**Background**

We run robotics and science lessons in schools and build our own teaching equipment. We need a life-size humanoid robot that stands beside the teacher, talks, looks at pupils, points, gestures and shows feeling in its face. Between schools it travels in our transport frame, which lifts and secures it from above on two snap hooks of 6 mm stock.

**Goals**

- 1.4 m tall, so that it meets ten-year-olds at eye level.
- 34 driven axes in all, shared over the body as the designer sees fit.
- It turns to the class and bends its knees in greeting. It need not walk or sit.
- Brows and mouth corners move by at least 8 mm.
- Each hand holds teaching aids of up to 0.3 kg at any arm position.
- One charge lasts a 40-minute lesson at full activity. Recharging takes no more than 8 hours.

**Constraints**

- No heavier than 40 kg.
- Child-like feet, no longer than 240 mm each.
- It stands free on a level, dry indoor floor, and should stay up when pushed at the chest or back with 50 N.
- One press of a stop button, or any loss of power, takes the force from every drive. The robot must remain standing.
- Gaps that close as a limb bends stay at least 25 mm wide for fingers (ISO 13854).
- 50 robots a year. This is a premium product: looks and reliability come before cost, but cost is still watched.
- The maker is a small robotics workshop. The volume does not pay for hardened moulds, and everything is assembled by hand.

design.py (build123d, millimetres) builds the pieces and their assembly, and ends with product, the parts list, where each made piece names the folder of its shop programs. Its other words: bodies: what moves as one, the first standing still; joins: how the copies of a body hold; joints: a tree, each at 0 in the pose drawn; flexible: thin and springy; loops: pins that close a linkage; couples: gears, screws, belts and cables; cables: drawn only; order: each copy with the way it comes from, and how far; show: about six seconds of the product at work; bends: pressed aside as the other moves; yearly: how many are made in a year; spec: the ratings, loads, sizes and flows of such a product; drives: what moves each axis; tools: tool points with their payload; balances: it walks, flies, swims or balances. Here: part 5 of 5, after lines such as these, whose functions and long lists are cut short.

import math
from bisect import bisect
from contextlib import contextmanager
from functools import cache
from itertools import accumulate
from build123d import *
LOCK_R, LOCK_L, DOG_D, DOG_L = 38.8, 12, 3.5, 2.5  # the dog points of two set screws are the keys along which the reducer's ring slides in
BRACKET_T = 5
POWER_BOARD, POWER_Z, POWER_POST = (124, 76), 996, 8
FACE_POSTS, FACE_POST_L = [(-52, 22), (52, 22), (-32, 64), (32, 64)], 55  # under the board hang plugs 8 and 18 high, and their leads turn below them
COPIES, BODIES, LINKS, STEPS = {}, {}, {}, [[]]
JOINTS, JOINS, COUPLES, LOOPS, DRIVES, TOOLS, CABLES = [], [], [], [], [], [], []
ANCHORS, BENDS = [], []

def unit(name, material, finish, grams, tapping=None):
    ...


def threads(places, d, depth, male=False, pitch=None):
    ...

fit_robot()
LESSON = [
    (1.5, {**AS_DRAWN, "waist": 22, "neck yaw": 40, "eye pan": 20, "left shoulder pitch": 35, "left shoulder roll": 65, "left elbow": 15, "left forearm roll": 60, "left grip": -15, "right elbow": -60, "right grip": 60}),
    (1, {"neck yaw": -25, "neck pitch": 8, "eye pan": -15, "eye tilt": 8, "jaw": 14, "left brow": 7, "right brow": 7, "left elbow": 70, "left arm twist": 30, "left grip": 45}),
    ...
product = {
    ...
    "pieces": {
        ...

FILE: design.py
        "Ankle bush": unit("flanged composite bush 8 x 10 x 7.5, flange 15", "steel, bronze, PTFE", "bronze", 2.3),
        "Rod bush": unit("wrapped composite bush 5 x 7 x 5", "steel, bronze, PTFE", "bronze", 0.7),
        "Rod screw": unit("shoulder screw 5 x 10, M4, 12.9", "alloy steel 12.9", "blackened steel", 4, threads([Location()], 4, 8, True)),
        "Pivot screw": unit("thread-forming shoulder screw 3 x 3, for plastics", "stainless steel", "stainless steel", 0.4, threads([Location()], 2, 4, True, -0.8)),
        "Board standoff": unit(f"brass spacer M3, {POWER_POST} long, with stud", "brass", "brass", 2, threads([Location()], 3, 6, True) + threads([Pos(0, 0, POWER_POST)], 3, 5.5)),
        "Head post": unit(f"brass spacer M3, {FACE_POST_L} long, with stud", "brass", "brass", 9, threads([Location()], 3, 6, True) + threads([Pos(0, 0, FACE_POST_L)], 3, 5.5)),
        "Finger pin": unit("hinge pin 3 x 16 for plastics, knurled to 3.3 at one end", "stainless steel", "stainless steel", 0.9),
        "Knuckle pin": unit("hinge pin 3 x 70 for plastics, knurled to 3.3 over 4 mm at one end", "stainless steel", "stainless steel", 3.9),
        "Jaw pin": unit("hinge pin 3 x 16 for plastics, knurled to 3.3 at one end", "stainless steel", "stainless steel", 0.9),
        "Lid pin": unit("grooved pin ISO 8742 2 x 10, its middle third raised to 2.15", "stainless steel", "stainless steel", 0.25),
        "Grommet": unit("push-in cable grommet for a 16 mm hole in 6 mm plate", "rubber", "black rubber", 1),
        "Hub dowel": {"bought": "ISO2338 4x12"},
        "Encoder spindle": {"bought": "ISO2338 3x50", "material": "stainless steel 303"},
        "Ankle pin": {"bought": "ISO2338 8x36"},
        "Eye pin": {"bought": "ISO2338 2x20"},
        "Set screw M5x12": unit("set screw ISO 4028 M5 x 12, dog point, 45H", "alloy steel", "blackened steel", 1.2, threads([Location()], 5, LOCK_L - DOG_L, True)),
        "Hoist eye": unit("eye screw M5 with collar and short shank, eye 12, 50 kg", "steel C15E", "blackened steel", 7, threads([Location()], 5, BRACKET_T, True)),
        "Boot tie": unit("cable tie with low-profile head, 4.8 wide, nylon, for bundles to 102 mm", "pa66", "black plastic", 2.5),
        "Cable clip 3": unit("nylon P-clip 3 mm, 10 wide, M4, black", "pa6", "black plastic", 0.5),
        "Cable clip 5": unit("nylon P-clip 5 mm, 10 wide, M4, black", "pa6", "black plastic", 0.5),
        "Battery plug": unit("XT60 plug, keyed, 2 poles, 60 A", "pa6", "yellow plastic", 4),
        "Charge plug": unit("XT30 plug, keyed, 2 poles, 15 A", "pa6", "yellow plastic", 1),
        "Button screw M3x12": {"bought": "ISO7380 M3x12"},
        "Button screw M4x16": {"bought": "ISO7380 M4x16"},
        "Button screw M4x8": {"bought": "ISO7380 M4x8"},
        "Cap screw M2x5": {"bought": "ISO4762 M2x5"},
        "Cap screw M3x12": {"bought": "ISO4762 M3x12"},
        "Cap screw M3x14": {"bought": "ISO4762 M3x14"},
        "Cap screw M3x16": {"bought": "ISO4762 M3x16"},
        "Cap screw M3x20": {"bought": "ISO4762 M3x20"},
        "Cap screw M3x22": {"bought": "ISO4762 M3x22"},
        "Cap screw M3x6": {"bought": "ISO4762 M3x6"},
        "Cap screw M3x8": {"bought": "ISO4762 M3x8"},
        "Cap screw M4x12": {"bought": "ISO4762 M4x12"},
        "Cap screw M5x14": {"bought": "ISO4762 M5x14"},
        "Sunk screw M3x10": {"bought": "ISO10642 M3x10"},
        "Sunk screw M3x12": {"bought": "ISO10642 M3x12"},
        "Sunk screw M3x20": {"bought": "ISO10642 M3x20"},
        "Sunk screw M4x12": {"bought": "ISO10642 M4x12"},
        "Sunk screw M4x16": {"bought": "ISO10642 M4x16"},
        "Sunk screw M4x20": {"bought": "ISO10642 M4x20"},
        "Sunk screw M4x35": {"bought": "ISO10642 M4x35"},
        "Sunk screw M5x14": {"bought": "ISO10642 M5x14"},
        "Sunk screw M5x16": {"bought": "ISO10642 M5x16"},
        "Sunk screw M5x20": {"bought": "ISO10642 M5x20"},
        "Tapping screw 2.2x6.5": {"bought": "TAPPING 2.2x6.5"},
        "Tapping screw 2.9x16": {"bought": "TAPPING 2.9x16"},
        "Tapping screw 2.9x9.5": {"bought": "TAPPING 2.9x9.5"},
    },
    # Screws in metal are set with medium thread locker, reducer rings, stators, rotors and brake hubs with retaining compound
    "bodies": BODIES, "joins": JOINS, "joints": JOINTS, "loops": LOOPS, "couples": COUPLES, "drives": DRIVES, "tools": TOOLS, "order": STEPS[0],
    # Rails, all from the power board:
    #   24 V battery (7S6P, 27 Ah, 60 A, own BMS) - "battery plus" and "battery minus", 6 mm2 with an XT60 plug at each end - 50 A fuse.
    #     The controller keeps the whole robot under 35 A, and under 60 A for a second; the legs are served first. No steady limit is over 75% of its fuse,
    #     and no limit for a second over 120%, which these fuses carry for minutes.
    #     It is charged through "charging" at 5 A; the diode in its inlet keeps the socket's pins dead.
    #   24 V logic, 3 A fuse: through the main switch (cable "main switch"); feeds the 12 V converter, the relay's coil and, by a core of "face supply",
    #     the face board's 5 V, 0.6 A converter for hub, eye cameras and face controller.
    #   12 V, 3 A: converter, cable "computer". The computer gives 12 V to "fan", audio to "loudspeaker", and 5 V USB to "chest camera" and "microphones";
    #     "head USB" leads to the face board's hub. It still sees and hears when stopped.
    #   24 V drives, 35 A: behind a soft-start transistor switch and a relay in series. The stop button has an NC contact for each (cable "stop button").
    #     Through "signals" the computer reads the button, tries each switch alone at every start, and closes them only after a deliberate reset.
    #     Braking current goes back to the battery through a diode; a suppressor on each board clamps the rail if the BMS has opened.
    #   6 V, 2 x 5 A: two converters on the face board, four servos of 1.2 A on each; fed from the drive rail by "face supply" (4 A fuse).
    # Drives, in chains of 24 V, 0 V and a CAN pair. Five CAN lines of 1 Mbit/s, six drives at most on each (600 Hz), terminated at both ends:
    #   Each leg (25 A fuse, 1.5 mm2 in FEP for 200 C, straight and angled XT30 plugs of 15 A, 30 A peak): "leg feed", "hip roll", "hip yaw", "knee", "ankle". A module takes 1 A from the rail to hold
    #     its rated torque, 5 A to give it at full speed and 14 A at peak; the controller keeps a leg's sum under 15 A, and under 27 A for a second.
    #   Each arm (7 A fuse, 0.75 mm2): "shoulder pitch", "shoulder roll", "arm twist", "elbow", "forearm roll", and "grip" to the hand's CAN servo. Limit 5 A, 7 A for a second.
    #   Spine, one line with the computer at its middle: "waist" (15 A fuse, cable and plugs as for a leg; 5 A, 14 A for a second) one way;
    #     "neck yaw", "neck pitch", "neck roll" (5 A fuse; 3.5 A, 5 A for a second) the other.
    #   Hips, knees, waist: driver board in the joint, with three half bridges (15 A peak, three motor leads), a three-axis Hall sensor under the rotor's pole ring,
    #     an absolute encoder on the output, and the brake's output. Ankle, arm and neck actuators have their own driver and two encoders; the ankles' also work their brakes.
    #   Face: eight servos on the face board's PWM outputs ("... servo"); the eye cameras on its USB hub.
    # Stop: whatever takes the drive rail away (button, switch, fuse, BMS) shuts the eleven brakes of legs and waist. It stays standing; arms and head sink.
    "cables": CABLES,  # each lead of several cores is drawn as one line, and the small plugs on the boards are left off
    "bends": [*BENDS,  # brows, mouth corners and chin draw the skin along
              ["Neck boot-1", "Neck link-1"]],  # the boot's free rim also yields to the roll actuator and the cheeks
    "balances": True,  # on both feet, by its ankle drives and the inertial sensor; it doesn't step or walk, and is moved by its hoist eyes
    "spec": {"size": [None, None, 1400], "grams": 35000, "volts": 24},
    "show": [{"move": pose, "seconds": seconds} for pose, (seconds, _) in zip(accumulate((move for _, move in LESSON), dict.__or__), LESSON)],
}
